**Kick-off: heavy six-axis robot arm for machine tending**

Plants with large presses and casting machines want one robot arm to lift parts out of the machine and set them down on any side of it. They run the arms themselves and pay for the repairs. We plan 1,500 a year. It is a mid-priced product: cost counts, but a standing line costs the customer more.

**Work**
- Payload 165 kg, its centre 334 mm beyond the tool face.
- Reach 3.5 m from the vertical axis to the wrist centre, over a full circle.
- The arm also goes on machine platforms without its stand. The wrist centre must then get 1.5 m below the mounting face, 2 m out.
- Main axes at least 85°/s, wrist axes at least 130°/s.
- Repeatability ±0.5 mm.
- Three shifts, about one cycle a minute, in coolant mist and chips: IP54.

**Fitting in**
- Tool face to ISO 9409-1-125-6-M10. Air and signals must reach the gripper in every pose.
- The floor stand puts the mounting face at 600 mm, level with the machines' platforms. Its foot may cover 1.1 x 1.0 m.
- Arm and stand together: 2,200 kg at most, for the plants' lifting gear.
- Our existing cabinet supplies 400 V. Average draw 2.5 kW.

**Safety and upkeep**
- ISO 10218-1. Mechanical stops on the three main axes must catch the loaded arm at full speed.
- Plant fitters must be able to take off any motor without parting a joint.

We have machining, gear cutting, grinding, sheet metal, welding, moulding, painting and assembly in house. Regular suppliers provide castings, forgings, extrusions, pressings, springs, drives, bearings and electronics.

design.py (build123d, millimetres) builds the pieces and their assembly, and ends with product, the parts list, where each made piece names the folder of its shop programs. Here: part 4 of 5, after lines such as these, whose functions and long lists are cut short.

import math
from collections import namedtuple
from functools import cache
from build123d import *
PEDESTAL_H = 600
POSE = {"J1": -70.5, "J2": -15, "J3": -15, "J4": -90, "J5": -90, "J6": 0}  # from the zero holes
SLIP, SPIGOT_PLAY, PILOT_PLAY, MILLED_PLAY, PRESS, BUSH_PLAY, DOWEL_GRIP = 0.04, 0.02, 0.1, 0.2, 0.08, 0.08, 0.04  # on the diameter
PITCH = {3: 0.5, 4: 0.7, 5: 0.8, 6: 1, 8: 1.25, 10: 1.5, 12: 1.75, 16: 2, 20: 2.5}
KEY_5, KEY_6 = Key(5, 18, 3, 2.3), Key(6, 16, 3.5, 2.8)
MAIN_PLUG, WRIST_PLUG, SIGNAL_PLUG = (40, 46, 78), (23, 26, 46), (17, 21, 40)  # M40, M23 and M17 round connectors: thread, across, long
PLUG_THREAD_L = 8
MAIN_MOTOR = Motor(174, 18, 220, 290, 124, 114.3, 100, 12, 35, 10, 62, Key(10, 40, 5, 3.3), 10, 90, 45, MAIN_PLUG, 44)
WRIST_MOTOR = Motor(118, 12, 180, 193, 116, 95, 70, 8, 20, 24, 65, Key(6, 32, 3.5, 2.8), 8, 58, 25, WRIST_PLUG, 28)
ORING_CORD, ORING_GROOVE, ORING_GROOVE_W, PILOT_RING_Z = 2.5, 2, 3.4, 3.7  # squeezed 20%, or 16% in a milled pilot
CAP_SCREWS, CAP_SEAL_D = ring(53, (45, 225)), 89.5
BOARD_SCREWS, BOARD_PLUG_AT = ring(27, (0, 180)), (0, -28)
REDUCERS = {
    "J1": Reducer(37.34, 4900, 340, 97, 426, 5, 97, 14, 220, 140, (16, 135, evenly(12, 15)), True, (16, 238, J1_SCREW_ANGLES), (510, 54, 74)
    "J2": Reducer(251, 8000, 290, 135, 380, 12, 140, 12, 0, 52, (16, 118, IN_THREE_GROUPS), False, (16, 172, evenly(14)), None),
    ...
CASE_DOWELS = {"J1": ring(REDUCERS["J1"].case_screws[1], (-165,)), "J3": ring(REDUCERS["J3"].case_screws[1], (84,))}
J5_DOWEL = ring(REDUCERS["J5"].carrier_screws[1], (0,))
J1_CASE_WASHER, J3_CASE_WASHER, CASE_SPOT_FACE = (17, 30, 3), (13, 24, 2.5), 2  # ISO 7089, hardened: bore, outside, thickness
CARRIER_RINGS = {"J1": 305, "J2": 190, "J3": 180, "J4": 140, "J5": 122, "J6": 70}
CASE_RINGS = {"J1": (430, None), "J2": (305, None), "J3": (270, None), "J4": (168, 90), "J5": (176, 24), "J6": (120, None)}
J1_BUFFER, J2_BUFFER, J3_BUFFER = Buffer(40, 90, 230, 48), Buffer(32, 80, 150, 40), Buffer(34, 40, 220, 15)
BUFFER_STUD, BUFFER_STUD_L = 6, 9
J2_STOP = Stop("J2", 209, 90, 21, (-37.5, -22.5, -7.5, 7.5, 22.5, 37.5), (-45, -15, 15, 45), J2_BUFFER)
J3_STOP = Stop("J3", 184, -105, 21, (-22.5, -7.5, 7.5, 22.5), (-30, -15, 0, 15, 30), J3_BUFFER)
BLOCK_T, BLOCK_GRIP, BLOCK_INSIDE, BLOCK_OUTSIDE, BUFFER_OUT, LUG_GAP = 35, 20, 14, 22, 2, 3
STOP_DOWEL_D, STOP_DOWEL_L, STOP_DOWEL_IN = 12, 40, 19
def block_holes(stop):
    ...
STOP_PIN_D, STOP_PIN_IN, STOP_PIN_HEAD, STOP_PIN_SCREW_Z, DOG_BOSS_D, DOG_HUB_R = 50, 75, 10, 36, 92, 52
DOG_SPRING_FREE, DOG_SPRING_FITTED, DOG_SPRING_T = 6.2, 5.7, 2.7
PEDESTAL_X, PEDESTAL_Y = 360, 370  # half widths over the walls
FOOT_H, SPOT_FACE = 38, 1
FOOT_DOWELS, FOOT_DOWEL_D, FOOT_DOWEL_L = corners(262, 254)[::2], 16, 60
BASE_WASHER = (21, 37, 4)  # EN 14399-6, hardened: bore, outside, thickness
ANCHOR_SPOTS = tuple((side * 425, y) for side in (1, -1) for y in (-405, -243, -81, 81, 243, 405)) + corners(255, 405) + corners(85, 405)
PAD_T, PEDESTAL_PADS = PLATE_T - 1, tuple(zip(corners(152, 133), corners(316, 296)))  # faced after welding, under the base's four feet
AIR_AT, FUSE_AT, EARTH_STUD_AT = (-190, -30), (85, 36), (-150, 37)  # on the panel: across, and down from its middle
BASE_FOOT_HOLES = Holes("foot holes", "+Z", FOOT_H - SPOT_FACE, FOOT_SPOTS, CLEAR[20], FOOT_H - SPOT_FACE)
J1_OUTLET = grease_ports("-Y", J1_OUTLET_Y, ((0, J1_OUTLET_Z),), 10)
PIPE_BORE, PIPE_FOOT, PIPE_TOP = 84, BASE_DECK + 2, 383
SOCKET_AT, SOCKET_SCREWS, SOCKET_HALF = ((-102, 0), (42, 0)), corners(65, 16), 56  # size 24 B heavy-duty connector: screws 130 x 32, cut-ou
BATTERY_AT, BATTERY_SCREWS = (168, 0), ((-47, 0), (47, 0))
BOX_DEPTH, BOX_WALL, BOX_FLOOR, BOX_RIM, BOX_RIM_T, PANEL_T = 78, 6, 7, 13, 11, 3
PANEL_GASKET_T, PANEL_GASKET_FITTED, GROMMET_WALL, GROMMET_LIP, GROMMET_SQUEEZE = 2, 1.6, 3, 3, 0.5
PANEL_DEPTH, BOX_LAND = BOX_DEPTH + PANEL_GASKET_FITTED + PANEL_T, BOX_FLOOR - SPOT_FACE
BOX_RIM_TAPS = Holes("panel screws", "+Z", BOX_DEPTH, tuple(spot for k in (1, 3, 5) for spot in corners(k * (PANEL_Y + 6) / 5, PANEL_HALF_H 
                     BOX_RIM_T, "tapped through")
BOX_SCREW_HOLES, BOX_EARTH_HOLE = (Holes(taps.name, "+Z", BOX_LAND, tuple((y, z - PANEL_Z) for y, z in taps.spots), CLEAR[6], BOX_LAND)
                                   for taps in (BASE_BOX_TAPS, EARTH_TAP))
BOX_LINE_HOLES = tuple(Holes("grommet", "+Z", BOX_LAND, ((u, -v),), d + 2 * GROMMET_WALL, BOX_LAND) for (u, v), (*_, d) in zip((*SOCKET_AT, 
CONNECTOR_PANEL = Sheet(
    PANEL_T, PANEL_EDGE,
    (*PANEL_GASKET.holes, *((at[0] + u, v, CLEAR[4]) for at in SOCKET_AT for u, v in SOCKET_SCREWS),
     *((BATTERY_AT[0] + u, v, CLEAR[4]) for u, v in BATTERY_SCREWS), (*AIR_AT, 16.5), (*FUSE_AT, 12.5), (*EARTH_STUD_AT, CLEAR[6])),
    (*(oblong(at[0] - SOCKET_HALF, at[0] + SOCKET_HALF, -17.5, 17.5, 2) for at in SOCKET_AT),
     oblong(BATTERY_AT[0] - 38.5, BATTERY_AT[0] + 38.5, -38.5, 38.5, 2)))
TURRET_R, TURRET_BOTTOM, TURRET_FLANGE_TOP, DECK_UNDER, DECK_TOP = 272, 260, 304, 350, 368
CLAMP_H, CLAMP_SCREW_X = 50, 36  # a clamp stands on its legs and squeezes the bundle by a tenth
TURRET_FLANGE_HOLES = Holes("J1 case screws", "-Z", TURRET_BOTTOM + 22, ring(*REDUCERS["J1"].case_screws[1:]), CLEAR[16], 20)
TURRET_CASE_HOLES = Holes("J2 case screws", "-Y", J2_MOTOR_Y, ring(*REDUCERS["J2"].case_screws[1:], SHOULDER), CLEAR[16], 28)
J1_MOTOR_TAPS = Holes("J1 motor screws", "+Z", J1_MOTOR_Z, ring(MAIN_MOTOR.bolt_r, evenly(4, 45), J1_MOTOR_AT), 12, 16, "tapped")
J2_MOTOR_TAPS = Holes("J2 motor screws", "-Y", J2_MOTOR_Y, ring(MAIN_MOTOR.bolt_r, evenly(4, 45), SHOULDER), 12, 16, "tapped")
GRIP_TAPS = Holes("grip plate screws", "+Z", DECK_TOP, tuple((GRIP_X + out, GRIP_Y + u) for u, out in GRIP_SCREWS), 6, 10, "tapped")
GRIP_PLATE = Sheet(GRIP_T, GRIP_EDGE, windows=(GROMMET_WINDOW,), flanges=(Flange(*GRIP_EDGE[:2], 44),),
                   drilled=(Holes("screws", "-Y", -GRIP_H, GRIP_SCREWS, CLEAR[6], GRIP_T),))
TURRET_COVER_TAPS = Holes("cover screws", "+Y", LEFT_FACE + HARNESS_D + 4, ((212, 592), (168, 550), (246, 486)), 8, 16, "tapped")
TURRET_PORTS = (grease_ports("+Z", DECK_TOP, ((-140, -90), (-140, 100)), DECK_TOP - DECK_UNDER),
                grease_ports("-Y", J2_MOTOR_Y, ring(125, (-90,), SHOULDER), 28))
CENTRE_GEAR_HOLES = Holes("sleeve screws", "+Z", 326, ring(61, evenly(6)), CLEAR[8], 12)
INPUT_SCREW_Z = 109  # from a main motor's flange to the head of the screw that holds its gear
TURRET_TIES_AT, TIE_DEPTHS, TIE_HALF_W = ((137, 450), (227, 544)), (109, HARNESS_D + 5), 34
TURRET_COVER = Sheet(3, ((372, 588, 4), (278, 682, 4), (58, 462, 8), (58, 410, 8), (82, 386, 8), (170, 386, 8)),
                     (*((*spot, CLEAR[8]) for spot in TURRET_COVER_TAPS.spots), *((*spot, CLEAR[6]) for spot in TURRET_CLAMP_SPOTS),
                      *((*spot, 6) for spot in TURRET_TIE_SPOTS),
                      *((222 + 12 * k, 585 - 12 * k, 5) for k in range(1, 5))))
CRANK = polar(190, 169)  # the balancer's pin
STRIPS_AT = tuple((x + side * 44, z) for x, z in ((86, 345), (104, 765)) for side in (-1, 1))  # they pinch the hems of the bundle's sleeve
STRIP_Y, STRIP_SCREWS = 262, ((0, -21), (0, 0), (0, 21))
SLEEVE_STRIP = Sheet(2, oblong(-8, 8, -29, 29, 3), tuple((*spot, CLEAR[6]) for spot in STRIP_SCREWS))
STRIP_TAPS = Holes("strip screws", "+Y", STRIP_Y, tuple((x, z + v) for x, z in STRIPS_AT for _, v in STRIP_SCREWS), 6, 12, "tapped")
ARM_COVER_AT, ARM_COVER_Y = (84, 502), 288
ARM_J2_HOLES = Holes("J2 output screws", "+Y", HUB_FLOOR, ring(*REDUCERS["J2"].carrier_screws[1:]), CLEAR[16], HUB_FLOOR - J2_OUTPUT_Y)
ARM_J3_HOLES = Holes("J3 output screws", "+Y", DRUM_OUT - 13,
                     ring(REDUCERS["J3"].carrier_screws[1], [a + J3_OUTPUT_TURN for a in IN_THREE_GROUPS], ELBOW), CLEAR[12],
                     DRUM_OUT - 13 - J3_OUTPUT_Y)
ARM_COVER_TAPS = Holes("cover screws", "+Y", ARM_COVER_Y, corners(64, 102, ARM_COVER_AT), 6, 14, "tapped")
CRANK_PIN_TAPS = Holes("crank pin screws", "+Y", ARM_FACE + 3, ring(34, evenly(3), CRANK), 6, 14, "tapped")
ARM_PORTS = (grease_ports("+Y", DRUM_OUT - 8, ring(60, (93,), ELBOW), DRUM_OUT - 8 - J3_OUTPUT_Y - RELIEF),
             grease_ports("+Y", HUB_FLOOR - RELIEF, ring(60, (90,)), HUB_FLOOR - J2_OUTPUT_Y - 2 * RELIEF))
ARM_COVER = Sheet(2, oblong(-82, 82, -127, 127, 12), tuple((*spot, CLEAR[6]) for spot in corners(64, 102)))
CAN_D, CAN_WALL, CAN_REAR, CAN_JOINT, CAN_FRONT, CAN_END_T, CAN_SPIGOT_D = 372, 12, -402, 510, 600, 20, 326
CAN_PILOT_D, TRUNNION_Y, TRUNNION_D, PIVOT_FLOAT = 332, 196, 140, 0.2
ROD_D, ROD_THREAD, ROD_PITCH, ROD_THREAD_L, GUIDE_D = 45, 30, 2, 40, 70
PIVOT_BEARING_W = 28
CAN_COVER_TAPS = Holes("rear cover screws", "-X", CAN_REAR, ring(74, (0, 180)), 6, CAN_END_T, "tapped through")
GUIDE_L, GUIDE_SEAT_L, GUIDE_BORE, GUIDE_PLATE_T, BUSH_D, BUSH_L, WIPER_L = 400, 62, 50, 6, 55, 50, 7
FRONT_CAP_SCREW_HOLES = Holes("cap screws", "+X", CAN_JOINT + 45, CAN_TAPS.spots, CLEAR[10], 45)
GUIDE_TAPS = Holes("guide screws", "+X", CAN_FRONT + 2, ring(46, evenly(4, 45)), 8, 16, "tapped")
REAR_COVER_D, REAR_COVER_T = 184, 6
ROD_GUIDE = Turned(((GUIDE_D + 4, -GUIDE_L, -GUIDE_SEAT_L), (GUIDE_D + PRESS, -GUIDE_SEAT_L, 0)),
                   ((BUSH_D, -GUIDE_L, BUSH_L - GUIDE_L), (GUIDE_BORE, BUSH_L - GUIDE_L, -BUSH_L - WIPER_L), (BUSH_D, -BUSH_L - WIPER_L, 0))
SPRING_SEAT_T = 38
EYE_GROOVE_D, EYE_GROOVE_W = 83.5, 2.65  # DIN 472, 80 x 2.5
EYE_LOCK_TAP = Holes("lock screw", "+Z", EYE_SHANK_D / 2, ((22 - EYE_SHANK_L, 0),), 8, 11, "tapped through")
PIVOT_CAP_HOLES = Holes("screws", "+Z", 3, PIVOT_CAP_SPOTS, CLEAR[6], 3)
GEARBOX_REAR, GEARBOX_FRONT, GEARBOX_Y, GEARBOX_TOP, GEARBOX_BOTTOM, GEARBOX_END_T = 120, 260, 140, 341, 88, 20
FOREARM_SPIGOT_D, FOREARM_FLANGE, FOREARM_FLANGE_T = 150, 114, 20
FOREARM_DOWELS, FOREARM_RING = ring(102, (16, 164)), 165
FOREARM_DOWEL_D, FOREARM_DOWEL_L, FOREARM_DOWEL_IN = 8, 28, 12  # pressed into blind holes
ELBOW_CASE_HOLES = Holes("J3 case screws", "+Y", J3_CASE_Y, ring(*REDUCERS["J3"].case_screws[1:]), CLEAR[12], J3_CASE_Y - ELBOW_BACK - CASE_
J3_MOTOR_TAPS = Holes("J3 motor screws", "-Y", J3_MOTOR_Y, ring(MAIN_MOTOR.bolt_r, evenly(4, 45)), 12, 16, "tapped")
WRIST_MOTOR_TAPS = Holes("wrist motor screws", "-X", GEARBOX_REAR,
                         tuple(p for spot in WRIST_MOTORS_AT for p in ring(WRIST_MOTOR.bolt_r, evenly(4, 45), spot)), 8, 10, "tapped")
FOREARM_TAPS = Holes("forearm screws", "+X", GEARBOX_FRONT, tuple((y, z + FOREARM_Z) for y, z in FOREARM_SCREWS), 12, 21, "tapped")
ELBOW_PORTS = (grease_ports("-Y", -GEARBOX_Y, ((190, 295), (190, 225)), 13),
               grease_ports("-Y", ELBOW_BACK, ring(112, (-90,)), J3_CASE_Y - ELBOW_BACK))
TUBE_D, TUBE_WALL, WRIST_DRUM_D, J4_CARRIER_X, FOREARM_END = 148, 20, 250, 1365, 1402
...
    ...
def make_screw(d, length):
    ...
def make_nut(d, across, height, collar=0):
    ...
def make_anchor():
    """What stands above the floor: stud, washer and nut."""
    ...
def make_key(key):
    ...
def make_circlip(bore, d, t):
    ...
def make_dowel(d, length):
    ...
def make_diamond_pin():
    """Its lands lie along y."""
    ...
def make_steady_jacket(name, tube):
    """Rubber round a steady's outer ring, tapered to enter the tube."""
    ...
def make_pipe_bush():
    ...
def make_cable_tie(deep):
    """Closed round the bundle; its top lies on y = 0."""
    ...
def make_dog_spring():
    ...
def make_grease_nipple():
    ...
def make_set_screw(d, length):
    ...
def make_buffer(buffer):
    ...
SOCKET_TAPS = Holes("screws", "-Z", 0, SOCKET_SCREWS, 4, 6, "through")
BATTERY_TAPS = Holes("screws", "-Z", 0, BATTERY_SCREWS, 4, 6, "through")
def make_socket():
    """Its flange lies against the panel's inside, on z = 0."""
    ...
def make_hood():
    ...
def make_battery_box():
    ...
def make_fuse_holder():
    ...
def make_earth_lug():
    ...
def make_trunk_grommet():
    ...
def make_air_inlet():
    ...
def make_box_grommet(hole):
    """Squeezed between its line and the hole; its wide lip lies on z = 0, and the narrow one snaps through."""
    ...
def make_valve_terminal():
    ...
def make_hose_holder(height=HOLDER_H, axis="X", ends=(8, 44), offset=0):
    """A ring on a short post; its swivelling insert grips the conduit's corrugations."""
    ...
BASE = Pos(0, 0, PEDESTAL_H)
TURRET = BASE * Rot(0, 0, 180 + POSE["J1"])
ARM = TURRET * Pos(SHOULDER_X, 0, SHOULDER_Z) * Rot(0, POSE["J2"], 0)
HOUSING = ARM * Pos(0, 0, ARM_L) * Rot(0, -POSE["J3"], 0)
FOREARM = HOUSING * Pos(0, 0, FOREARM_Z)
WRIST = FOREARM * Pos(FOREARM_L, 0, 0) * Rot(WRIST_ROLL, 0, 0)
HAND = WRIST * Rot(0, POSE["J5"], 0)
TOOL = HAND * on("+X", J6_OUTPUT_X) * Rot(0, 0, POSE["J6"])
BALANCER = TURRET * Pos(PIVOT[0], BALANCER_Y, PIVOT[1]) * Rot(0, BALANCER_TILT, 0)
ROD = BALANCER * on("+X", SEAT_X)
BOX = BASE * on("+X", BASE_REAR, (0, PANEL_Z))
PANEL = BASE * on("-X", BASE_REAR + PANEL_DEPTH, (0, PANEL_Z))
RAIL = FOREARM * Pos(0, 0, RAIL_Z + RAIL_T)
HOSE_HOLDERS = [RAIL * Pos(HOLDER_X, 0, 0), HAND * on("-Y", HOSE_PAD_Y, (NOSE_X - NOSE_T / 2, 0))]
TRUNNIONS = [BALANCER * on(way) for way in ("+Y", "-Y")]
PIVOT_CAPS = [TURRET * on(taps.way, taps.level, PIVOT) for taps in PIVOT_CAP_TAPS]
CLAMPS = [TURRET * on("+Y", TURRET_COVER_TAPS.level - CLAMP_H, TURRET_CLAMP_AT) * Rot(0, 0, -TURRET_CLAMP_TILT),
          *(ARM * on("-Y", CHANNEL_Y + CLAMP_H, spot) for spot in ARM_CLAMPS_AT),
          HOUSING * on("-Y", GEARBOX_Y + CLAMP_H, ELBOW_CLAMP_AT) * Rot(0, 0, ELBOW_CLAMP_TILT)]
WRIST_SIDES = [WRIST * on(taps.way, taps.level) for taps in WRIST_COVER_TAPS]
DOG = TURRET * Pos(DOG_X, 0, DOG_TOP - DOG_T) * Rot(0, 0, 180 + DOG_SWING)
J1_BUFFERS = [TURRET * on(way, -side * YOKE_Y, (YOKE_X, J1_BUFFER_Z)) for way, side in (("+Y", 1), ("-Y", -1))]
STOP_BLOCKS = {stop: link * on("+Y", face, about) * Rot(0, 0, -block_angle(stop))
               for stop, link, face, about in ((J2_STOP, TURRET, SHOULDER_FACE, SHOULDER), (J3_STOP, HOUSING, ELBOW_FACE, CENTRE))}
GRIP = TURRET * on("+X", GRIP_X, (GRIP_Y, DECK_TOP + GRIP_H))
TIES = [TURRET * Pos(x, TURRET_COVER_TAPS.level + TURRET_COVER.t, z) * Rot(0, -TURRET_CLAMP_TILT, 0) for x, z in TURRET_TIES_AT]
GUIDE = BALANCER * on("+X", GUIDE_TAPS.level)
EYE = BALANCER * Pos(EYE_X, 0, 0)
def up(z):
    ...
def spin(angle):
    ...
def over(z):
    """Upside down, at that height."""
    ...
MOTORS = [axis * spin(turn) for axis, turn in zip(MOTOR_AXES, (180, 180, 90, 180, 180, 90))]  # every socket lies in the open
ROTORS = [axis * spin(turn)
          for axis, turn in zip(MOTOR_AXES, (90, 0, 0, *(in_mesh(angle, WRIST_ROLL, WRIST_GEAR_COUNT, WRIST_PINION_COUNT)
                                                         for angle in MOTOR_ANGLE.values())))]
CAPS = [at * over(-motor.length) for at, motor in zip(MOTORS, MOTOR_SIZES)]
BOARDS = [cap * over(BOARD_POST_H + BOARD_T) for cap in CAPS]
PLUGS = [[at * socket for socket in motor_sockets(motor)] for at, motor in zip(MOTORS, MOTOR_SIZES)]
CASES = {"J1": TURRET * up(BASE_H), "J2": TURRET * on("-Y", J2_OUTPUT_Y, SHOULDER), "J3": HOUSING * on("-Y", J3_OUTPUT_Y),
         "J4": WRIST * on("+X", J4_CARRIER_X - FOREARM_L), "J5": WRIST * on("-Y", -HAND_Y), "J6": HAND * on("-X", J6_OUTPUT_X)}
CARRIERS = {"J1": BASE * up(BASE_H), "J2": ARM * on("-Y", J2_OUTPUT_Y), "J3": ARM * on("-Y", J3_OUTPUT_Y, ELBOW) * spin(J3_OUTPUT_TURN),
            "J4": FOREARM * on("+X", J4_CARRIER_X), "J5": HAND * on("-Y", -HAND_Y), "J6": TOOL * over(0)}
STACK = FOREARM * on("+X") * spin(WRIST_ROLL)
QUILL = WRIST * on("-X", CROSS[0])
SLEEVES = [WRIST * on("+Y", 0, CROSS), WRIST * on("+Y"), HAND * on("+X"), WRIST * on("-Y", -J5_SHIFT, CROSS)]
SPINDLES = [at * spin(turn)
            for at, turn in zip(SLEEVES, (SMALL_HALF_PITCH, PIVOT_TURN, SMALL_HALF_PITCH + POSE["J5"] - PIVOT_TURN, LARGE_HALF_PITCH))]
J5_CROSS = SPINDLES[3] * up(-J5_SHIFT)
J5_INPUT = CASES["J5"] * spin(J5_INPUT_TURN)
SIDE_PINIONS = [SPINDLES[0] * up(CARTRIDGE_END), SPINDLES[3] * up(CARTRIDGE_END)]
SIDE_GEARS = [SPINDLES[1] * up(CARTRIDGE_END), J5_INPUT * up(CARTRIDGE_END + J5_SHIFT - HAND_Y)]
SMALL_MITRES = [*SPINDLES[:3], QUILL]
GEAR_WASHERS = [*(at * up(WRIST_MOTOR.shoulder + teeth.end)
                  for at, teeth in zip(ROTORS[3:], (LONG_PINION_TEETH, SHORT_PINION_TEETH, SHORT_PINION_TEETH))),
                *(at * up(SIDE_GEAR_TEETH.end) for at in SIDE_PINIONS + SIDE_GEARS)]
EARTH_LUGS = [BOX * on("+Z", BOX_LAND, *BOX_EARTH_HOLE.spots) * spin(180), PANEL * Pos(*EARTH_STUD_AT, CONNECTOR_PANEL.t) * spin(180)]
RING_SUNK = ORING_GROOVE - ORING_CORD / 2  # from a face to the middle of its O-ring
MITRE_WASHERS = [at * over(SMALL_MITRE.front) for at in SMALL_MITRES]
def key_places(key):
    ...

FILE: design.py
# name: what is bought, (bore, outside, width), grams, places. One ring is tight and the other slides: the inner is the tight one, except at the balancer's pivots.
BEARINGS = {
    "Centre bearing": ("thin section bearing 150 x 176 x 13, radial, C3, 23 kN", (150, 176, 13), 480, [TURRET * up(DECK_UNDER + 2)]),
    "Pivot bearing": ("sealed spherical roller bearing BS2-2208-2RS, 40 x 80 x 28, 96 kN", (40, 80, PIVOT_BEARING_W), 570,
                      [*(at * up(TRUNNION_Y - PIVOT_BEARING_W) for at in TRUNNIONS), EYE * on("+Y", -PIVOT_BEARING_W / 2)]),
    "J4 gear bearing": ("thin section bearing 80 x 100 x 10, radial, sealed, 15 kN", (80, 100, 10), 150, [STACK * up(J4_GEAR.outside[2][1])]),
    "J4 hub bearing": ("thin section bearing 75 x 95 x 10, radial, sealed, 12.5 kN", (75, 95, 10), 145, [STACK * up(J4_HUB_X)]),
    "J5 hub bearing": ("thin section bearing 45 x 58 x 7, radial, sealed, 6 kN", (45, 58, 7), 40, [STACK * up(J5_HUB_X)]),
    "J5 gear bearing": ("thin section bearing 50 x 65 x 7, radial, sealed, 6.1 kN", (50, 65, 7), 52, [STACK * up(J4_GEAR_TEETH.start)]),
    "J6 gear bearing": ("thin section bearing 30 x 42 x 7, radial, sealed, 2.9 kN", (30, 42, 7), 26, [STACK * up(J5_GEAR_TEETH.start)]),
    "Tail bearing": ("BEARING 6002", (15, 32, 9), 30, [STACK * up(J6_GEAR.outside[0][1])]),
    "J5 steady": ("thin section bearing 35 x 47 x 7, radial, sealed, 4.4 kN", (35, 47, 7), 30, [STACK * up(STEADY_X)]),
    "J6 steady": ("thin section bearing 17 x 23 x 4, radial, sealed, 1 kN", (17, 23, 4), 4, [STACK * up(STEADY_X)]),
    "J5 quill bearing": ("double-row angular contact bearing 3010, 50 x 80 x 23, 37 kN", (50, 80, 23), 360, [QUILL * up(56)]),
    "J6 quill bearing": ("double-row angular contact bearing 3903, 17 x 30 x 10, sealed, 5.8 kN", (17, 30, QUILL_BEARING_W), 24,
                         [QUILL * up(z) for z in QUILL_BEARINGS]),
    "J5 support bearing": ("deep-groove ball bearing 50 x 72 x 12, open, C3, 14.6 kN", (SUPPORT_BORE, SUPPORT_D, SUPPORT_W), 135,
                           [SLEEVES[1] * up(SLEEVE_NOSE)]),
    "Cartridge bearing": ("deep-groove ball bearing 20 x 42 x 12, open, 9.4 kN", (20, 42, 12), 69,
                          [at * up(z) for at in SLEEVES for z in CARTRIDGE_BEARINGS]),
}


def heads(frame, holes, grip=0):
    """Where the screws' heads bear: so far above the holes' mouths."""
    return [frame * spin(holes.turn) * on(holes.way, holes.level, spot) * up(grip) for spot in holes.spots]


def on_blocks(name):
    return [at for stop, block in STOP_BLOCKS.items() for holes in block_holes(stop) if holes.name == name for at in heads(block, holes)]


# Grease goes in on one side of each reducer and leaves on the other; the turret's first plug only vents J1.
NIPPLES = [("turret", heads(TURRET, TURRET_PORTS[0])[0]), *(("arm", heads(ARM, port)[0]) for port in ARM_PORTS),
           ("elbow", heads(HOUSING, ELBOW_PORTS[0])[0]), ("elbow", *heads(FOREARM, FOREARM_PORT)),
           *(("wrist", *heads(side * up(GASKET_T), WRIST_COVER_PORT)) for side in WRIST_SIDES), ("hand", *heads(HAND, HAND_PORTS[0]))]
DRAIN_PLUGS = [*(("turret", heads(TURRET, port)[-1]) for port in TURRET_PORTS), *(("elbow", heads(HOUSING, port)[-1]) for port in ELBOW_PORTS),
               ("frame", *heads(BASE, J1_OUTLET)), ("wrist", *heads(WRIST, J4_OUTLET)), ("hand", *heads(HAND, HAND_PORTS[1]))]
WRIST_PLUGS = [*(at for way, side in (("-Y", 1), ("+Y", -1)) for at in heads(WRIST, WRIST_DRAINS._replace(way=way, level=side * FORK_Y))),
               *heads(TOOL, J6_OUTLET)]
FOREARM_WASHERS, J4_CASE_WASHERS = heads(HOUSING, FOREARM_TAPS, FOREARM_FLANGE_T), heads(CASES["J4"], case_holes("J4"), WRIST_FLANGE_T)
J1_CASE_WASHERS, J3_CASE_WASHERS = (heads(CASES[joint], case_holes(joint), holes.depth) for joint, holes in (("J1", TURRET_FLANGE_HOLES), ("J3", ELBOW_CASE_HOLES)))
REDUCER_DOWELS = [*(CASES[joint] * Pos(x, y, case_holes(joint).level) * spin(math.degrees(math.atan2(y, x))) for joint, ((x, y),) in CASE_DOWELS.items()),
                  CARRIERS["J5"] * Pos(*J5_DOWEL[0]) * over(0), *heads(TOOL, TOOL_FLANGE_DOWEL_HOLE)]
LOCK_NUTS = [*(CLAMPS[0] * Pos(side * CLAMP_SCREW_X, 0) * over(0) for side in (-1, 1)),
             *(at * over(-RAIL_T) for at in heads(RAIL * over(0), FITTING_HOLES)), EARTH_LUGS[1] * up(1)]

# name: thread, length, places; all ISO 4762, class 12.9. Each has thread locker or a lock nut; plugs and nipples have thread sealant.
SCREWS = {
    "Base screw": (20, 65, heads(BASE, BASE_FOOT_HOLES, BASE_WASHER[2])),
    "Earth screw": (6, 20, [EARTH_LUGS[0] * up(1)]),
    "Earth stud": (6, 16, [PANEL * Pos(*EARTH_STUD_AT) * over(0)]),
    "Box screw": (6, 20, heads(BOX, BOX_SCREW_HOLES)),
    "Panel screw": (6, 16, heads(BOX, BOX_RIM_TAPS, PANEL_DEPTH - BOX_DEPTH)),
    "Socket screw": (4, 8, [at for spot, taps in (*((spot, SOCKET_TAPS) for spot in SOCKET_AT), (BATTERY_AT, BATTERY_TAPS))
                            for at in heads(PANEL * Pos(*spot), taps)]),
    "J1 carrier screw": (16, 100, heads(CARRIERS["J1"], carrier_holes("J1"))),
    "J1 case screw": (16, 45, [at * up(J1_CASE_WASHER[2]) for at in J1_CASE_WASHERS]),
    "Centre gear screw": (8, 25, heads(TURRET, CENTRE_GEAR_HOLES)),
    "J2 case screw": (16, 50, heads(TURRET, TURRET_CASE_HOLES)),
    "J2 carrier screw": (16, 65, heads(ARM, ARM_J2_HOLES)),
    "J3 carrier screw": (12, 60, heads(ARM, ARM_J3_HOLES)),
    "J3 case screw": (12, 40, [at * up(J3_CASE_WASHER[2]) for at in J3_CASE_WASHERS]),
    "J4 carrier screw": (10, 90, heads(CARRIERS["J4"], carrier_holes("J4"))),
    "J4 case screw": (10, 40, [at * up(J4_CASE_WASHER[2]) for at in J4_CASE_WASHERS]),
    "J5 carrier screw": (10, 70, heads(CARRIERS["J5"], carrier_holes("J5"))),
    "J5 case screw": (8, 30, heads(CASES["J5"], case_holes("J5"))),
    "J6 case screw": (8, 30, heads(HAND, J6_CASE_TAPS, case_holes("J6").depth)),
    "J6 carrier screw": (8, 20, heads(TOOL, TOOL_FLANGE_HOLES)),
    "Stop screw": (12, 35, on_blocks("screws")),
    "Stop pin screw": (12, 80, [DOG * over(STOP_PIN_SCREW_Z)]),
    "Grip screw": (6, 12, heads(TURRET, GRIP_TAPS, GRIP_PLATE.t)),
    "Main motor screw": (12, 30, [at for frame, taps in ((TURRET, J1_MOTOR_TAPS), (TURRET, J2_MOTOR_TAPS), (HOUSING, J3_MOTOR_TAPS))
                                  for at in heads(frame, taps, MAIN_MOTOR.flange_t)]),
    "Wrist motor screw": (8, 20, heads(HOUSING, WRIST_MOTOR_TAPS, WRIST_MOTOR.flange_t)),
    "Input screw": (10, 65, [at * up(INPUT_SCREW_Z) for at in ROTORS[:3]]),
    "Cap screw": (4, 10, [cap * Pos(*spot, 3) for cap in CAPS for spot in CAP_SCREWS]),
    "Board screw": (3, 8, [board * Pos(*spot) * over(0) for board in BOARDS for spot in BOARD_SCREWS]),
    "Forearm screw": (12, 40, [at * up(FOREARM_WASHER[2]) for at in FOREARM_WASHERS]),
    "J4 pinion screw": (8, 55, [GEAR_WASHERS[0] * up(GEAR_WASHER[2])]),
    "Gear screw": (8, 20, [at * up(GEAR_WASHER[2]) for at in GEAR_WASHERS[1:]]),
    "J6 input screw": (8, 20, [SPINDLES[2] * up(CARTRIDGE_END + 25)]),
    "Mitre screw": (6, 12, [at * up(1.6) for at in MITRE_WASHERS]),
    "Cartridge screw": (5, 16, [at for frame in SLEEVES for at in heads(frame, SLEEVE_HOLES)]),
    "Retainer screw": (6, 12, heads(WRIST, RETAINER_TAPS, RETAINER_T)),
    "Wrist cover screw": (6, 16, [at for taps in WRIST_COVER_TAPS for at in heads(WRIST, taps, GASKET_T + WRIST_COVER_T)]),
    "Pivot cap screw": (6, 12, [at for cap in PIVOT_CAPS for at in heads(cap, PIVOT_CAP_HOLES)]),
    "Crank pin screw": (6, 16, heads(ARM, CRANK_PIN_TAPS, 6)),
    "Front cap screw": (10, 65, heads(BALANCER, FRONT_CAP_SCREW_HOLES)),
    "Guide screw": (8, 20, heads(BALANCER, GUIDE_TAPS, GUIDE_PLATE_T)),
    "Rear cover screw": (6, 16, heads(BALANCER, CAN_COVER_TAPS, REAR_COVER_T)),
    "Clamp bolt": (6, 65, [CLAMPS[0] * Pos(side * CLAMP_SCREW_X, 0, CLAMP_H + TURRET_COVER.t) for side in (-1, 1)]),
    "Clamp screw": (6, 60, [at * Pos(side * CLAMP_SCREW_X, 0) * over(0) for at in CLAMPS[1:] for side in (-1, 1)]),
    "Turret cover screw": (8, 16, heads(TURRET, TURRET_COVER_TAPS, TURRET_COVER.t)),
    "Arm cover screw": (6, 12, heads(ARM, ARM_COVER_TAPS, ARM_COVER.t)),
    "Rail screw": (8, 16, heads(FOREARM, RAIL_TAPS, RAIL_T)),
    "Guard screw": (8, 20, heads(RAIL * over(0), GUARD_HOLES, VALVE_GUARD.t)),
    "Fitting screw": (6, 20, heads(RAIL * over(0), FITTING_HOLES, 8)),
    "Holder screw": (6, 20, heads(HAND, HAND_HOSE_TAPS, 8)),
    "Strip screw": (6, 12, heads(ARM, STRIP_TAPS, SLEEVE_STRIP.t)),
    "Neck screw": (4, 10, heads(WRIST, NECK_TAPS, NECK_PLATE.t)),
}


def screws(name):
    d, length, places = SCREWS[name]
    return [at * make_screw(d, length) for at in places]


def rings(name, make):
    _, size, _, places = BEARINGS[name]
    return [at * make(*size) for at in places]


def box_grommet(hole):
    return heads(BOX, hole)[0] * make_box_grommet(hole)


def main_bearings(joint):
    return [CASES[joint] * up(z) * make_reducer_bearing(joint) for z in main_bearings_at(REDUCERS[joint])]


def main_seal(joint):
    unit = REDUCERS[joint]
    return CASES[joint] * up(unit.case_from) * make_lip_seal(unit.carrier_d, unit.carrier_d + 12, 6)


def case_ring(joint):
    bore, z = CASE_RINGS[joint]
    return CASES[joint] * up(z or case_holes(joint).level - RING_SUNK) * make_o_ring(bore)


def spline_rings(shaft):
    inset = SPLINE_NECK - shaft.cord / 2
    return [STACK * up(shaft.start + z) * make_o_ring(spline_ring_bore(shaft), shaft.cord) for z in (inset, shaft.length - inset)]


def carrier_ring(joint):
    return CARRIERS[joint] * up(RING_SUNK) * make_o_ring(CARRIER_RINGS[joint])


if __name__ == "__main__":
    assembly = Compound(children=[
        Pos() * make_pedestal_foot(),  # Pedestal foot-1
        *[spin(turn) * on("-Y", PEDESTAL_Y) * make_pedestal_side() for turn in (0, 180)],  # Pedestal side
        *[spin(turn) * on("-Y", PEDESTAL_X) * make_pedestal_end() for turn in (90, 270)],  # Pedestal end
        up(PEDESTAL_H - PAD_T) * make_pedestal_top(),  # Pedestal top-1
        *[Pos(*spot) * make_anchor() for spot in ANCHOR_SPOTS],  # Floor anchor
        BASE * make_base(),  # Base-1
        BASE * make_cable_pipe(),  # Cable pipe-1
        *[BASE * at * make_pipe_bush() for at in (over(PIPE_FOOT), up(PIPE_TOP))],  # Pipe bush
        *[BASE * Pos(*spot, FOOT_H - FOOT_DOWEL_L) * make_dowel(FOOT_DOWEL_D, FOOT_DOWEL_L) for spot in FOOT_DOWELS],  # Base dowel
        *[at * plain_ring(*BASE_WASHER) for at in heads(BASE, BASE_FOOT_HOLES)],  # Base washer
        PANEL * make_connector_panel(),  # Connector panel-1
        BOX * make_connector_box(),  # Connector box-1
        BOX * up(BOX_DEPTH - (PANEL_GASKET_T - PANEL_GASKET_FITTED) / 2) * make_panel_gasket(),  # Panel gasket-1
        box_grommet(BOX_LINE_HOLES[0]),  # Power grommet-1
        box_grommet(BOX_LINE_HOLES[1]),  # Signal grommet-1
        box_grommet(BOX_LINE_HOLES[2]),  # Air grommet-1
        *[PANEL * Pos(*spot, CONNECTOR_PANEL.t) * make_socket() for spot in SOCKET_AT],  # Panel socket
        *[PANEL * Pos(*spot, CONNECTOR_PANEL.t) * make_hood() for spot in SOCKET_AT],  # Cabinet plug
        PANEL * Pos(*BATTERY_AT, CONNECTOR_PANEL.t) * make_battery_box(),  # Battery box-1
        PANEL * Pos(*AIR_AT) * make_air_inlet(),  # Air inlet-1
        PANEL * Pos(*AIR_AT, CONNECTOR_PANEL.t) * make_nut(16, 19, 5),  # Air inlet nut-1
        PANEL * Pos(*FUSE_AT) * make_fuse_holder(),  # Battery fuse-1
        PANEL * Pos(*FUSE_AT, CONNECTOR_PANEL.t) * make_nut(12, 15, 3),  # Fuse nut-1
        *[at * make_earth_lug() for at in EARTH_LUGS],  # Earth lug
        TURRET * make_turret(),  # Turret-1
        TURRET * make_centre_gear(),  # Centre gear-1
        ROTORS[0] * make_j1_pinion(),  # J1 pinion-1
        TURRET * over(DECK_TOP + 12) * make_lip_seal(100, 120, 12),  # Pipe seal-1
        GRIP * make_grip_plate(),  # Grip plate-1
        GRIP * make_trunk_grommet(),  # Trunk grommet-1
        TURRET * on("-Y", TURRET_COVER_TAPS.level + TURRET_COVER.t) * make_turret_cover(),  # Turret cover-1

        TIES[0] * make_cable_tie(TIE_DEPTHS[0]),  # Long cable tie-1
        TIES[1] * make_cable_tie(TIE_DEPTHS[1]),  # Cable tie-1
        *[at * make_harness_clamp() for at in CLAMPS],  # Harness clamp
        *[at * make_nut(6, 10, 5.2, 1.8) for at in LOCK_NUTS],  # Lock nut
        DOG * make_stop_dog(),  # Stop dog-1
        DOG * up(-DOG_SPRING_FITTED) * make_dog_spring(),  # Dog spring-1
        DOG * make_stop_pin(),  # Stop pin-1
        *[at * make_buffer(J1_BUFFER) for at in J1_BUFFERS],  # J1 buffer
        STOP_BLOCKS[J2_STOP] * make_stop_block(),  # Stop block-1
        STOP_BLOCKS[J3_STOP] * make_elbow_stop_block(),  # Elbow stop block-1
        *[at * up(-BLOCK_T - STOP_DOWEL_IN) * make_dowel(STOP_DOWEL_D, STOP_DOWEL_L) for at in on_blocks("dowels")],  # Stop dowel
        *[at * make_buffer(J2_BUFFER) for at in on_blocks("buffer")[:2]],  # Stop buffer
        *[at * make_buffer(J3_BUFFER) for at in on_blocks("buffer")[2:]],  # Elbow stop buffer
        ARM * make_lower_arm(),  # Lower arm-1
        ARM * on("-Y", ARM_COVER_Y + ARM_COVER.t, ARM_COVER_AT) * make_arm_cover(),  # Arm cover-1
        *[ARM * on("+Y", STRIP_Y, spot) * make_sleeve_strip() for spot in STRIPS_AT],  # Sleeve strip
        ARM * on("+Y", 0, CRANK) * make_crank_pin(),  # Crank pin-1
        ARM * on("+Y", 0, CRANK) * make_eye_spacer(),  # Eye spacer-1
        BALANCER * make_balancer_housing(),  # Balancer housing-1
        BALANCER * make_front_cap(),  # Front cap-1
        BALANCER * on("-X", CAN_REAR) * make_rear_cover(),  # Rear cover-1
        GUIDE * make_rod_guide(),  # Rod guide-1
        *[GUIDE * up(start) * plain_ring(ROD_D + BUSH_PLAY, BUSH_D, BUSH_L) for _, start, _ in ROD_GUIDE.inside[::2]],  # Guide bush
        GUIDE * up(-WIPER_L) * make_lip_seal(ROD_D, BUSH_D, WIPER_L),  # Rod wiper-1
        GUIDE * make_guide_plate(),  # Guide plate-1
        BALANCER * on("-X", CAN_FRONT - CAN_END_T) * make_outer_spring(),  # Outer spring-1
        BALANCER * on("-X", CAN_FRONT - CAN_END_T) * make_inner_spring(),  # Inner spring-1
        ROD * make_balancer_rod(),  # Balancer rod-1
        ROD * make_spring_seat(),  # Spring seat-1
        ROD * over(-SPRING_SEAT_T) * make_nut(ROD_THREAD, 46, 25.6),  # Rod nut-1
        EYE * make_rod_eye(),  # Rod eye-1
        EYE * on("+Y", PIVOT_BEARING_W / 2) * make_circlip(71, EYE_GROOVE_D, 2.5),  # Eye circlip-1
        heads(EYE, EYE_LOCK_TAP)[0] * make_set_screw(8, 10),  # Eye lock screw-1
        *[at * make_pivot_pin() for at in TRUNNIONS],  # Pivot pin
        *[at * make_pivot_cap() for at in PIVOT_CAPS],  # Pivot cap
        HOUSING * make_elbow_housing(),  # Elbow housing-1
        FOREARM * make_forearm(),  # Forearm-1
        *[FOREARM * on("+X", GEARBOX_FRONT - FOREARM_DOWEL_IN, spot) * make_dowel(FOREARM_DOWEL_D, FOREARM_DOWEL_L) for spot in FOREARM_DOWELS],  # Forearm dowel
        *[at * plain_ring(*FOREARM_WASHER) for at in FOREARM_WASHERS],  # Forearm washer
        *[at * make_diamond_pin() for at in REDUCER_DOWELS],  # Reducer dowel
        *[at * plain_ring(*J1_CASE_WASHER) for at in J1_CASE_WASHERS],  # J1 case washer
        *[at * plain_ring(*J3_CASE_WASHER) for at in J3_CASE_WASHERS],  # J3 case washer
        *[at * plain_ring(*J4_CASE_WASHER) for at in J4_CASE_WASHERS],  # J4 case washer
        FOREARM * on("-X", FOREARM_END) * make_lip_seal(216, 236, 10),  # Drum seal-1
        FOREARM * on("+X", J4_CARRIER_X - FOREARM_SEATS[-1].depth) * make_lip_seal(80, 100, 10),  # J4 input seal-1
        FOREARM * on("+X", GEARBOX_FRONT - RING_SUNK) * make_o_ring(FOREARM_RING),  # Forearm O-ring-1
        RAIL * over(0) * make_hose_rail(),  # Hose rail-1
        FOREARM * on("-Y", GUARD_Y + VALVE_GUARD.t) * make_valve_guard(),  # Valve guard-1
        *[at * over(-RAIL_T) * make_nut(8, 13, 6.8, 2.4) for at in heads(RAIL * over(0), GUARD_HOLES)],  # Guard nut
        RAIL * Pos(VALVE_X, 0) * make_valve_terminal(),  # Valve terminal-1
        HOSE_HOLDERS[0] * make_hose_holder(),  # Hose holder-1
        HOSE_HOLDERS[1] * make_hose_holder(WRIST_HOLDER_AT[1], "Y", (-15, 15), WRIST_HOLDER_AT[0]),  # Wrist hose holder-1
        ROTORS[3] * up(WRIST_MOTOR.shoulder) * make_j4_pinion(),  # J4 pinion-1
        ROTORS[4] * up(WRIST_MOTOR.shoulder) * make_wrist_pinion(),  # Wrist pinion-1
        ROTORS[5] * over(WRIST_MOTOR.shoulder + SHORT_PINION_TEETH.end) * make_wrist_pinion(),  # Wrist pinion-2
        STACK * make_j4_gear(),  # J4 gear-1
        STACK * make_j5_gear(),  # J5 gear-1
        STACK * make_j6_gear(),  # J6 gear-1
        STACK * up(J4_SHAFT.start) * make_j4_shaft(),  # J4 shaft-1
        STACK * up(J5_SHAFT.start) * make_j5_shaft(),  # J5 shaft-1
        STACK * up(J6_SHAFT.start) * make_j6_shaft(),  # J6 shaft-1
        *spline_rings(J4_SHAFT),  # J4 spline O-ring
        *spline_rings(J5_SHAFT),  # J5 spline O-ring
        *spline_rings(J6_SHAFT),  # J6 spline O-ring
        STACK * up(STEADY_X) * make_steady_jacket("J5 steady", J4_SHAFT),  # J5 steady jacket-1
        STACK * up(STEADY_X) * make_steady_jacket("J6 steady", J5_SHAFT),  # J6 steady jacket-1
        STACK * up(J4_CARRIER_X + QUILL_SEAL_Z) * make_lip_seal(*QUILL_SEAL),  # Quill seal-1
        STACK * up(J6_GEAR.outside[0][1] - SHIM_T) * plain_ring(22, 31.9, SHIM_T),  # Tail shim-1
        WRIST * make_wrist_body(),  # Wrist body-1
        WRIST * on("-Z", NECK_PAD_Z, (NECK_X, 0)) * make_neck_plate(),  # Neck plate-1
        QUILL * make_j5_quill(),  # J5 quill-1
        QUILL * make_j6_quill(),  # J6 quill-1
        QUILL * up(J5_QUILL.grooves[0][1]) * make_circlip(J5_QUILL.grooves[0][0], 57, 2),  # Quill circlip-1
        WRIST * on("-X", RETAINER_TAPS.level) * make_retainer(),  # Retainer-1
        *[at * make_cartridge_sleeve() for at in SLEEVES],  # Cartridge sleeve
        SLEEVES[1] * up(SLEEVE_RING_Z) * make_o_ring(SLEEVE_D - 2 * ORING_GROOVE),  # Sleeve O-ring-1
        *[at * make_bearing_spacer() for at in SPINDLES],  # Bearing spacer
        *[at * make_mitre_shaft() for at in SPINDLES[:3]],  # Mitre shaft
        J5_CROSS * make_j5_cross_shaft(),  # J5 cross shaft-1
        *[at * make_mitre_gear(SMALL_MITRE) for at in SMALL_MITRES],  # Small mitre gear
        *[at * make_mitre_gear(LARGE_MITRE) for at in (J5_CROSS, QUILL)],  # Large mitre gear
        *[at * up(SLEEVE_LAND) * make_cartridge_shim() for at in SLEEVES],  # Cartridge shim
        QUILL * make_quill_spacer(),  # Quill spacer-1
        *[at * make_side_pinion() for at in SIDE_PINIONS],  # Side pinion
        *[at * make_side_gear() for at in SIDE_GEARS],  # Side gear
        *[at * make_wrist_gasket() for at in WRIST_SIDES],  # Wrist gasket
        *[at * up(GASKET_T) * make_wrist_cover() for at in WRIST_SIDES],  # Wrist cover
        HAND * make_tilting_housing(),  # Tilting housing-1
        HAND * on("-Y", HAND_Y) * make_lip_seal(75, 95, 10),  # Pivot seal-1
        TOOL * make_tool_flange(),  # Tool flange-1
        CASES["J1"] * make_reducer_case("J1"),  # J1 reducer case-1
        CARRIERS["J1"] * make_reducer_carrier("J1"),  # J1 reducer carrier-1
        CASES["J1"] * make_reducer_input("J1"),  # J1 input gear-1
        *main_bearings("J1"),  # J1 main bearing
        main_seal("J1"),  # J1 reducer seal-1
        CASES["J2"] * make_reducer_case("J2"),  # J2 reducer case-1
        CARRIERS["J2"] * make_reducer_carrier("J2"),  # J2 reducer carrier-1
        ROTORS[1] * make_reducer_input("J2"),  # J2 input gear-1
        *main_bearings("J2"),  # J2 main bearing
        main_seal("J2"),  # J2 reducer seal-1
        CASES["J3"] * make_reducer_case("J3"),  # J3 reducer case-1
        CARRIERS["J3"] * make_reducer_carrier("J3"),  # J3 reducer carrier-1
        ROTORS[2] * make_reducer_input("J3"),  # J3 input gear-1
        *main_bearings("J3"),  # J3 main bearing
        main_seal("J3"),  # J3 reducer seal-1
        CASES["J4"] * make_reducer_case("J4"),  # J4 reducer case-1
        CARRIERS["J4"] * make_reducer_carrier("J4"),  # J4 reducer carrier-1
        STACK * up(J4_CARRIER_X) * make_reducer_input("J4"),  # J4 input gear-1
        *main_bearings("J4"),  # J4 main bearing
        main_seal("J4"),  # J4 reducer seal-1
        CASES["J5"] * make_reducer_case("J5"),  # J5 reducer case-1
        CARRIERS["J5"] * make_reducer_carrier("J5"),  # J5 reducer carrier-1
        J5_INPUT * make_reducer_input("J5"),  # J5 input gear-1
        *main_bearings("J5"),  # J5 main bearing
        main_seal("J5"),  # J5 reducer seal-1
        CASES["J6"] * make_reducer_case("J6"),  # J6 reducer case-1
        CARRIERS["J6"] * make_reducer_carrier("J6"),  # J6 reducer carrier-1
        SPINDLES[2] * up(CARTRIDGE_END) * make_reducer_input("J6"),  # J6 input gear-1
        *main_bearings("J6"),  # J6 main bearing
        main_seal("J6"),  # J6 reducer seal-1
        case_ring("J1"),  # J1 case O-ring-1
        carrier_ring("J1"),  # J1 carrier O-ring-1
        case_ring("J2"),  # J2 case O-ring-1
        carrier_ring("J2"),  # J2 carrier O-ring-1
        case_ring("J3"),  # J3 case O-ring-1
        carrier_ring("J3"),  # J3 carrier O-ring-1
        case_ring("J4"),  # J4 case O-ring-1
        carrier_ring("J4"),  # J4 carrier O-ring-1
        case_ring("J5"),  # J5 case O-ring-1
        carrier_ring("J5"),  # J5 carrier O-ring-1
        case_ring("J6"),  # J6 case O-ring-1
        carrier_ring("J6"),  # J6 carrier O-ring-1
        *[at * make_motor_housing(MAIN_MOTOR) for at in MOTORS[:3]],  # Main motor housing
        *[at * make_motor_stator(MAIN_MOTOR) for at in MOTORS[:3]],  # Main motor stator
        *[at * make_motor_rotor(MAIN_MOTOR) for at in ROTORS[:3]],  # Main motor rotor
        *[at * make_motor_brake(MAIN_MOTOR) for at in MOTORS[:3]],  # Main motor brake
        *[at * up(z) * make_motor_bearing(MAIN_MOTOR) for at in MOTORS[:3] for z in motor_bearings_at(MAIN_MOTOR)],  # Main motor bearing
        *[at * up(PILOT_RING_Z) * make_o_ring(MAIN_MOTOR.pilot_d - 2 * ORING_GROOVE) for at in MOTORS[:3]],  # Main motor O-ring
        *[at * make_motor_housing(WRIST_MOTOR) for at in MOTORS[3:]],  # Wrist motor housing
        *[at * make_motor_stator(WRIST_MOTOR) for at in MOTORS[3:]],  # Wrist motor stator
        *[at * make_motor_rotor(WRIST_MOTOR) for at in ROTORS[3:]],  # Wrist motor rotor
        *[at * make_motor_brake(WRIST_MOTOR) for at in MOTORS[3:]],  # Wrist motor brake
        *[at * up(z) * make_motor_bearing(WRIST_MOTOR) for at in MOTORS[3:] for z in motor_bearings_at(WRIST_MOTOR)],  # Wrist motor bearing
        *[at * up(PILOT_RING_Z) * make_o_ring(WRIST_MOTOR.pilot_d - 2 * ORING_GROOVE) for at in MOTORS[3:]],  # Wrist motor O-ring
        *[at * make_encoder_board() for at in BOARDS],  # Encoder board
        *[at * make_encoder_cap() for at in CAPS],  # Encoder cap
        *[at * up(PILOT_RING_Z) * make_o_ring(CAP_SEAL_D - 2 * ORING_GROOVE) for at in CAPS],  # Cap O-ring
        *[at * make_plug(MAIN_PLUG) for at, _ in PLUGS[:3]],  # Main power plug
        *[at * make_plug(WRIST_PLUG) for at, _ in PLUGS[3:]],  # Power plug
        *[at * make_plug(SIGNAL_PLUG) for _, at in PLUGS],  # Signal plug
        *rings("Centre bearing", make_inner_ring),  # Centre bearing inner ring
        *rings("Centre bearing", make_outer_ring),  # Centre bearing outer ring
        *rings("Pivot bearing", make_inner_ring),  # Pivot bearing inner ring
        *rings("Pivot bearing", make_outer_ring),  # Pivot bearing outer ring
        *rings("J4 gear bearing", make_inner_ring),  # J4 gear bearing inner ring
        *rings("J4 gear bearing", make_outer_ring),  # J4 gear bearing outer ring
        *rings("J5 gear bearing", make_inner_ring),  # J5 gear bearing inner ring
        *rings("J5 gear bearing", make_outer_ring),  # J5 gear bearing outer ring
        *rings("J4 hub bearing", make_inner_ring),  # J4 hub bearing inner ring
        *rings("J4 hub bearing", make_outer_ring),  # J4 hub bearing outer ring
        *rings("J5 hub bearing", make_inner_ring),  # J5 hub bearing inner ring
        *rings("J5 hub bearing", make_outer_ring),  # J5 hub bearing outer ring
        *rings("J6 gear bearing", make_inner_ring),  # J6 gear bearing inner ring
        *rings("J6 gear bearing", make_outer_ring),  # J6 gear bearing outer ring
        *rings("Tail bearing", make_inner_ring),  # Tail bearing inner ring
        *rings("Tail bearing", make_outer_ring),  # Tail bearing outer ring
        *rings("J5 steady", make_inner_ring),  # J5 steady inner ring
        *rings("J5 steady", make_outer_ring),  # J5 steady outer ring
        *rings("J6 steady", make_inner_ring),  # J6 steady inner ring
        *rings("J6 steady", make_outer_ring),  # J6 steady outer ring
        *rings("J5 quill bearing", make_inner_ring),  # J5 quill bearing inner ring
        *rings("J5 quill bearing", make_outer_ring),  # J5 quill bearing outer ring
        *rings("J6 quill bearing", make_inner_ring),  # J6 quill bearing inner ring
        *rings("J6 quill bearing", make_outer_ring),  # J6 quill bearing outer ring
        *rings("J5 support bearing", make_inner_ring),  # J5 support bearing inner ring
        *rings("J5 support bearing", make_outer_ring),  # J5 support bearing outer ring
        *rings("Cartridge bearing", make_inner_ring),  # Cartridge bearing inner ring
        *rings("Cartridge bearing", make_ball_cage),  # Cartridge bearing cage
        *rings("Cartridge bearing", make_outer_race),  # Cartridge bearing outer ring
        *[at * make_key(KEY_5) for at in key_places(KEY_5)],  # Small key
        *[at * make_key(KEY_6) for at in key_places(KEY_6)],  # Key
        *[at * make_gear_washer() for at in GEAR_WASHERS],  # Gear washer
        *[at * plain_ring(6.4, 18, 1.6) for at in MITRE_WASHERS],  # Mitre washer
        *[at * make_grease_nipple() for _, at in NIPPLES],  # Grease nipple
        *[at * make_set_screw(10, 8) for _, at in DRAIN_PLUGS],  # Drain plug
        *[at * make_set_screw(8, 10) for at in WRIST_PLUGS],  # Wrist drain plug
        *screws("Base screw"),  # Base screw
        *screws("Earth screw"),  # Earth screw
        *screws("Earth stud"),  # Earth stud
        *screws("Stop screw"),  # Stop screw
        *screws("Stop pin screw"),  # Stop pin screw
        *screws("Box screw"),  # Box screw
        *screws("Grip screw"),  # Grip screw
        *screws("Clamp bolt"),  # Clamp bolt
        *screws("Panel screw"),  # Panel screw
        *screws("Socket screw"),  # Socket screw
        *screws("J1 carrier screw"),  # J1 carrier screw
        *screws("J1 case screw"),  # J1 case screw
        *screws("Centre gear screw"),  # Centre gear screw
        *screws("J2 case screw"),  # J2 case screw
        *screws("J2 carrier screw"),  # J2 carrier screw
        *screws("J3 carrier screw"),  # J3 carrier screw
        *screws("J3 case screw"),  # J3 case screw
        *screws("J4 carrier screw"),  # J4 carrier screw
        *screws("J4 case screw"),  # J4 case screw
        *screws("J5 carrier screw"),  # J5 carrier screw
        *screws("J5 case screw"),  # J5 case screw
        *screws("J6 case screw"),  # J6 case screw
        *screws("J6 carrier screw"),  # J6 carrier screw
        *screws("Main motor screw"),  # Main motor screw
        *screws("Wrist motor screw"),  # Wrist motor screw
        *screws("Input screw"),  # Input screw
        *screws("Cap screw"),  # Cap screw
        *screws("Board screw"),  # Board screw
        *screws("Forearm screw"),  # Forearm screw
        *screws("J4 pinion screw"),  # J4 pinion screw
        *screws("Gear screw"),  # Gear screw
        *screws("J6 input screw"),  # J6 input screw
        *screws("Mitre screw"),  # Mitre screw
        *screws("Cartridge screw"),  # Cartridge screw
        *screws("Retainer screw"),  # Retainer screw
        *screws("Wrist cover screw"),  # Wrist cover screw
        *screws("Pivot cap screw"),  # Pivot cap screw
        *screws("Crank pin screw"),  # Crank pin screw
        *screws("Front cap screw"),  # Front cap screw
        *screws("Guide screw"),  # Guide screw
        *screws("Rear cover screw"),  # Rear cover screw
        *screws("Clamp screw"),  # Clamp screw
        *screws("Turret cover screw"),  # Turret cover screw
        *screws("Arm cover screw"),  # Arm cover screw
        *screws("Rail screw"),  # Rail screw
        *screws("Guard screw"),  # Guard screw
        *screws("Fitting screw"),  # Fitting screw
        *screws("Holder screw"),  # Holder screw
        *screws("Strip screw"),  # Strip screw
        *screws("Neck screw"),  # Neck screw
    ])

    # ============================================================ names of copies
    JOINTS = list(POSE)
    MOTOR_BODIES = ["turret"] * 2 + ["elbow"] * 4

    def one(*names):
        return [f"{name}-1" for name in names]

    def some(name, *numbers):
        return [f"{name}-{n}" for n in numbers]

    def batch(name, count, nth=1):
        return some(name, *range(count * (nth - 1) + 1, count * nth + 1))

    def every(*names):
        return [copy for name in names for copy in batch(name, len(SCREWS[name][2]))]

    def inner(name, *numbers):
        return some(name + " inner ring", *numbers or (1,))

    def outer(name, *numbers):
        return some(name + " outer ring", *numbers or (1,))

    def bearing(name, n=1):
        return inner(name, n) + outer(name, n) + some(name + " cage", n) * (name == "Cartridge bearing")

    def motor_part(n, part, count=1):
        return batch(f"{'Main' if n < 4 else 'Wrist'} motor {part}", count, (n - 1) % 3 + 1)

    def motor_frame(n):
        return motor_part(n, "housing") + motor_part(n, "stator") + motor_part(n, "brake") + motor_part(n, "bearing", 2)

    def plugs(n):
        return [f"Main power plug-{n}" if n < 4 else f"Power plug-{n - 3}", f"Signal plug-{n}"]

    def motor_fixed(*numbers):
        return [copy for n in numbers
                for copy in motor_frame(n) + motor_part(n, "O-ring") + motor_part(n, "screw", 4) + batch("Cap screw", 2, n)
                + batch("Board screw", 2, n) + plugs(n) + [f"{name}-{n}" for name in ("Encoder board", "Encoder cap", "Cap O-ring")]]

    def case(joint):
        return one(f"{joint} reducer case", f"{joint} reducer seal") + batch(f"{joint} main bearing", 2)

    def carrier(joint):
        return one(f"{joint} reducer carrier")

    def o_rings(*faces):
        return [f"{face} O-ring-1" for face in faces]

    def end_stop(stop):
        """Its dowels, block, buffers and screws."""
        def share(name, first, second):
            return batch(name, first) if stop is J2_STOP else batch(name, first + second)[first:]

        return (share("Stop dowel", len(J2_STOP.dowels), len(J3_STOP.dowels)), one("Stop block" if stop is J2_STOP else "Elbow stop block"),
                batch("Stop buffer" if stop is J2_STOP else "Elbow stop buffer", 2), share("Stop screw", len(J2_STOP.screws), len(J3_STOP.screws)))

    def ports(body):
        return [f"{name}-{n}" for name, places in (("Grease nipple", NIPPLES), ("Drain plug", DRAIN_PLUGS))
                for n, (owner, _) in enumerate(places, 1) if owner == body]

    def cartridge_fixed(*numbers):
        return [copy for n in numbers
                for copy in some("Cartridge sleeve", n) + outer("Cartridge bearing", 2 * n - 1, 2 * n) + batch("Cartridge bearing cage", 2, n)
                + batch("Cartridge screw", 4, n) + some("Cartridge shim", n)]

    def small_mitre(n):
        return [f"{name}-{n}" for name in ("Small key", "Small mitre gear", "Mitre washer", "Mitre screw")]

    def spindle(n):
        shaft = some("Mitre shaft", n) + small_mitre(n) if n < 4 else one("J5 cross shaft", "Large mitre gear") + ["Key-5"]
        return shaft + some("Bearing spacer", n) + some("Key", n) + inner("Cartridge bearing", 2 * n - 1, 2 * n)

    def held(gear, n):
        """A gear with the washer and the screw that hold it on its shaft."""
        return [gear, f"Gear washer-{n}", f"Gear screw-{n - 1}" if n > 1 else "J4 pinion screw-1"]

    DOWELS = {"J1": some("Reducer dowel", 1), "J3": some("Reducer dowel", 2), "J5": some("Reducer dowel", 3)}
    FLANGE_DOWEL = "Reducer dowel-4"
    ON_ROTORS = [one("J1 pinion", "Input screw"), ["J2 input gear-1", "Input screw-2"], ["J3 input gear-1", "Input screw-3"], held("J4 pinion-1", 1),
                 held("Wrist pinion-1", 2), held("Wrist pinion-2", 3)]

    # ============================================================ pieces
    YELLOW, DARK, PALE = "#ffb400 paint", "#4b4d63 paint", "#d5d9e8 paint"
    IRON, GEAR_STEEL, SHAFT_STEEL, PLATE, SHEET = "ductile iron", "case-hardening steel 16MnCr5", "alloy steel 42CrMo4", "mild steel S235", "steel DC01"

    MADE = (
        (PLATE, PALE, ("Pedestal foot", "Pedestal side", "Pedestal end", "Pedestal top")),
        (IRON, DARK, ("Base",)),
        (IRON, YELLOW, ("Turret", "Lower arm", "Balancer housing", "Front cap", "Rod eye", "Elbow housing", "Tilting housing")),
        ("aluminium A356", YELLOW, ("Forearm", "Wrist body")),  # heat treated to T6 at the foundry
        ("aluminium 6061-T6", YELLOW, ("Wrist cover",)),
        (SHEET, YELLOW, ("Turret cover", "Arm cover", "Harness clamp", "Sleeve strip")),
        (PLATE, YELLOW, ("Rear cover", "Stop block", "Elbow stop block", "Neck plate")),
        (SHEET, "#b3b7d2 paint", ("Connector panel", "Valve guard")),
        ("aluminium A356", "#b3b7d2 paint", ("Connector box",)),
        ("rubber NBR", "black rubber", ("Panel gasket",)),
        (SHEET, "oiled steel", ("Cartridge shim",)),
        (PLATE, "zinc steel", ("Hose rail", "Retainer", "Grip plate", "Guide plate")),
        ("wear steel 450 HB", "blackened steel", ("Stop dog", "Gear washer")),
        ("structural steel S355", "oiled steel", ("Cable pipe", "Quill spacer", "Bearing spacer", "Eye spacer", "Rod guide")),
        (GEAR_STEEL, "ground steel",
         ("Centre gear", "J1 pinion", "J4 pinion", "Wrist pinion", "J4 gear", "J5 gear", "J6 gear", "Side pinion", "Side gear")),
        (SHAFT_STEEL, "oiled steel", ("J6 shaft", "J5 quill", "J6 quill", "Mitre shaft", "J5 cross shaft", "Pivot pin", "Crank pin", "Stop pin")),
        ("steel C45", "oiled steel", ("Cartridge sleeve", "J4 shaft", "J5 shaft")),
        (IRON, "oiled steel", ("Spring seat",)),
        ("steel C45", "blackened steel", ("Tool flange", "Pivot cap")),
        (SHAFT_STEEL, "chrome", ("Balancer rod",)),
        ("spring steel", "oiled steel", ("Outer spring", "Inner spring")),
        ("card", "grey card", ("Wrist gasket",)),
        ("PC-ABS V0", "#e8405c plastic", ("Encoder cap",)),
        ("FR4", "green", ("Encoder board",)),
    )

    def threads(*patterns):
        return [{"male": False, "d": holes.d, "pitch": PITCH[holes.d], "from": at.position, "to": (at * up(-holes.depth)).position}
                for holes in patterns for at in heads(Pos(), holes)]

    def thread(male, d, pitch, start, end, at=Pos()):
        return {"male": male, "d": d, "pitch": pitch, "from": (at * up(start)).position, "to": (at * up(end)).position}

    def plug_thread(male, plug, at=Pos()):
        return thread(male, plug[0], 1.5 if plug is MAIN_PLUG else 1, 0, PLUG_THREAD_L, at)

    def bought(name, grams, finish, material="steel", **more):
        return {"bought": name, "grams": grams, "finish": finish, "material": material, **more}

    def motor_pieces(size, motor, name, grams):
        sockets = [plug_thread(True, plug, at) for at, plug in zip(motor_sockets(motor), (motor.plug, SIGNAL_PLUG))]
        return {f"{size} motor housing": bought(name, grams[0], "#3a3f55 paint", "aluminium", threads=threads(*motor_taps(motor)) + sockets),
                f"{size} motor stator": bought(name, grams[1], "copper"),
                f"{size} motor rotor": bought(name, grams[2], "ground steel", threads=threads(rotor_tap(motor))),
                f"{size} motor brake": bought(name, grams[3], "zinc steel"),
                f"{size} motor bearing": bought(name, grams[4], "ground steel"), f"{size} motor O-ring": o_ring(motor.pilot_d - 2 * ORING_GROOVE)}

    def reducer_pieces(joint, grams):
        unit = REDUCERS[joint]
        name = f"two-stage cycloidal reducer, {unit.case_d} across, ratio {unit.ratio}, {unit.torque} N m, with main bearings and seal"
        return {f"{joint} reducer case": bought(name, grams[0], "blackened steel",
                                                threads=threads(case_holes(joint)) if case_holes(joint).d in PITCH else []),
                f"{joint} reducer carrier": bought(name, grams[1], "blackened steel", threads=[] if unit.through else threads(carrier_holes(joint))),
                f"{joint} input gear": bought(name, grams[2], "ground steel", threads=threads(INPUT_TAPS[joint]) if joint in INPUT_TAPS else []),
                f"{joint} main bearing": bought(name, grams[3], "ground steel"),
                f"{joint} reducer seal": bought(name, unit.carrier_d // 8, "black rubber", "rubber NBR")}

    def crush_tube(buffer, grams):
        return bought(f"emergency stop damper {buffer.d} x {buffer.length}, folding steel tube, {buffer.kilonewtons} kN over {buffer.stroke} mm", grams,
                      "zinc steel", threads=[thread(True, BUFFER_STUD, PITCH[BUFFER_STUD], -BUFFER_STUD_L, 0)])

    def o_ring(bore, cord=ORING_CORD):
        return {"bought": f"ORING {bore:g}x{cord}", "material": "rubber NBR"}

    pieces = {
        **{name: {"folder": name.lower().replace(" ", "_"), "material": material, "finish": finish} for material, finish, names in MADE
           for name in names},
        **{name: {"bought": f"ISO4762 M{d}x{length}", "finish": "blackened steel"} for name, (d, length, _) in SCREWS.items()},
        **{f"{name} {side} ring": bought(sold_as, round(grams * share), "ground steel", "bearing steel")
           for name, (sold_as, _, grams, _) in BEARINGS.items() for side, share in (("inner", 0.35), ("outer", 0.65))},
        "Cartridge bearing cage": bought(BEARINGS["Cartridge bearing"][0], 8, "ground steel", "bearing steel"),
        **motor_pieces("Main", MAIN_MOTOR, "AC servo motor 400 V 5.5 kW, 40 N m at stall (28 A), 100 peak, 4000 rpm, with 45 N m spring brake",
                       (5500, 13500, 9500, 1700, 200)),
        **motor_pieces("Wrist", WRIST_MOTOR, "AC servo motor 400 V 2.5 kW, 9 N m at stall (7 A), 28 peak, 5000 rpm, with 12 N m spring brake",
                       (1900, 3400, 1900, 1500, 110)),
        **reducer_pieces("J1", (39000, 42000, 5500, 2800)), **reducer_pieces("J2", (41000, 54000, 1200, 1800)),
        **reducer_pieces("J3", (32000, 44000, 1200, 1100)),
        **reducer_pieces("J4", (8600, 6500, 2100, 560)), **reducer_pieces("J5", (3500, 6200, 500, 420)),
        **reducer_pieces("J6", (3300, 4200, 360, 200)),
        **{f"{joint} case O-ring": o_ring(bore) for joint, (bore, _) in CASE_RINGS.items()},
        **{f"{joint} carrier O-ring": o_ring(bore) for joint, bore in CARRIER_RINGS.items()},
        "Forearm O-ring": o_ring(FOREARM_RING), "Cap O-ring": o_ring(CAP_SEAL_D - 2 * ORING_GROOVE),
        "Sleeve O-ring": o_ring(SLEEVE_D - 2 * ORING_GROOVE),
        **{f"{joint} spline O-ring": o_ring(spline_ring_bore(shaft), shaft.cord) for joint, shaft in zip(JOINTS[3:], (J4_SHAFT, J5_SHAFT, J6_SHAFT))},
        "Tail shim": bought("shim ring DIN 988 22 x 32 x 1", 3, "bright steel"),
        "J5 steady jacket": bought("rubber damping ring for a bearing of 47, 55.4 outside", 10, "black rubber", "rubber NBR"),
        "J6 steady jacket": bought("rubber damping ring for a bearing of 23, 26.4 outside", 2, "black rubber", "rubber NBR"),
        "Guide bush": bought("self-lubricating bronze bush with graphite plugs, 45 x 55 x 50", 300, "bronze", "bronze"),
        "Rod wiper": bought("rod wiper 45 x 55 x 7, metal cased, nbr", 15, "black rubber", "rubber NBR"),
        "Quill seal": bought("rotary shaft seal 50 x 62 x 7, type A, fkm", 18, "brown rubber", "rubber FKM"),
        "J4 input seal": bought("rotary shaft seal 80 x 100 x 10, type A, fkm", 55, "brown rubber", "rubber FKM"),
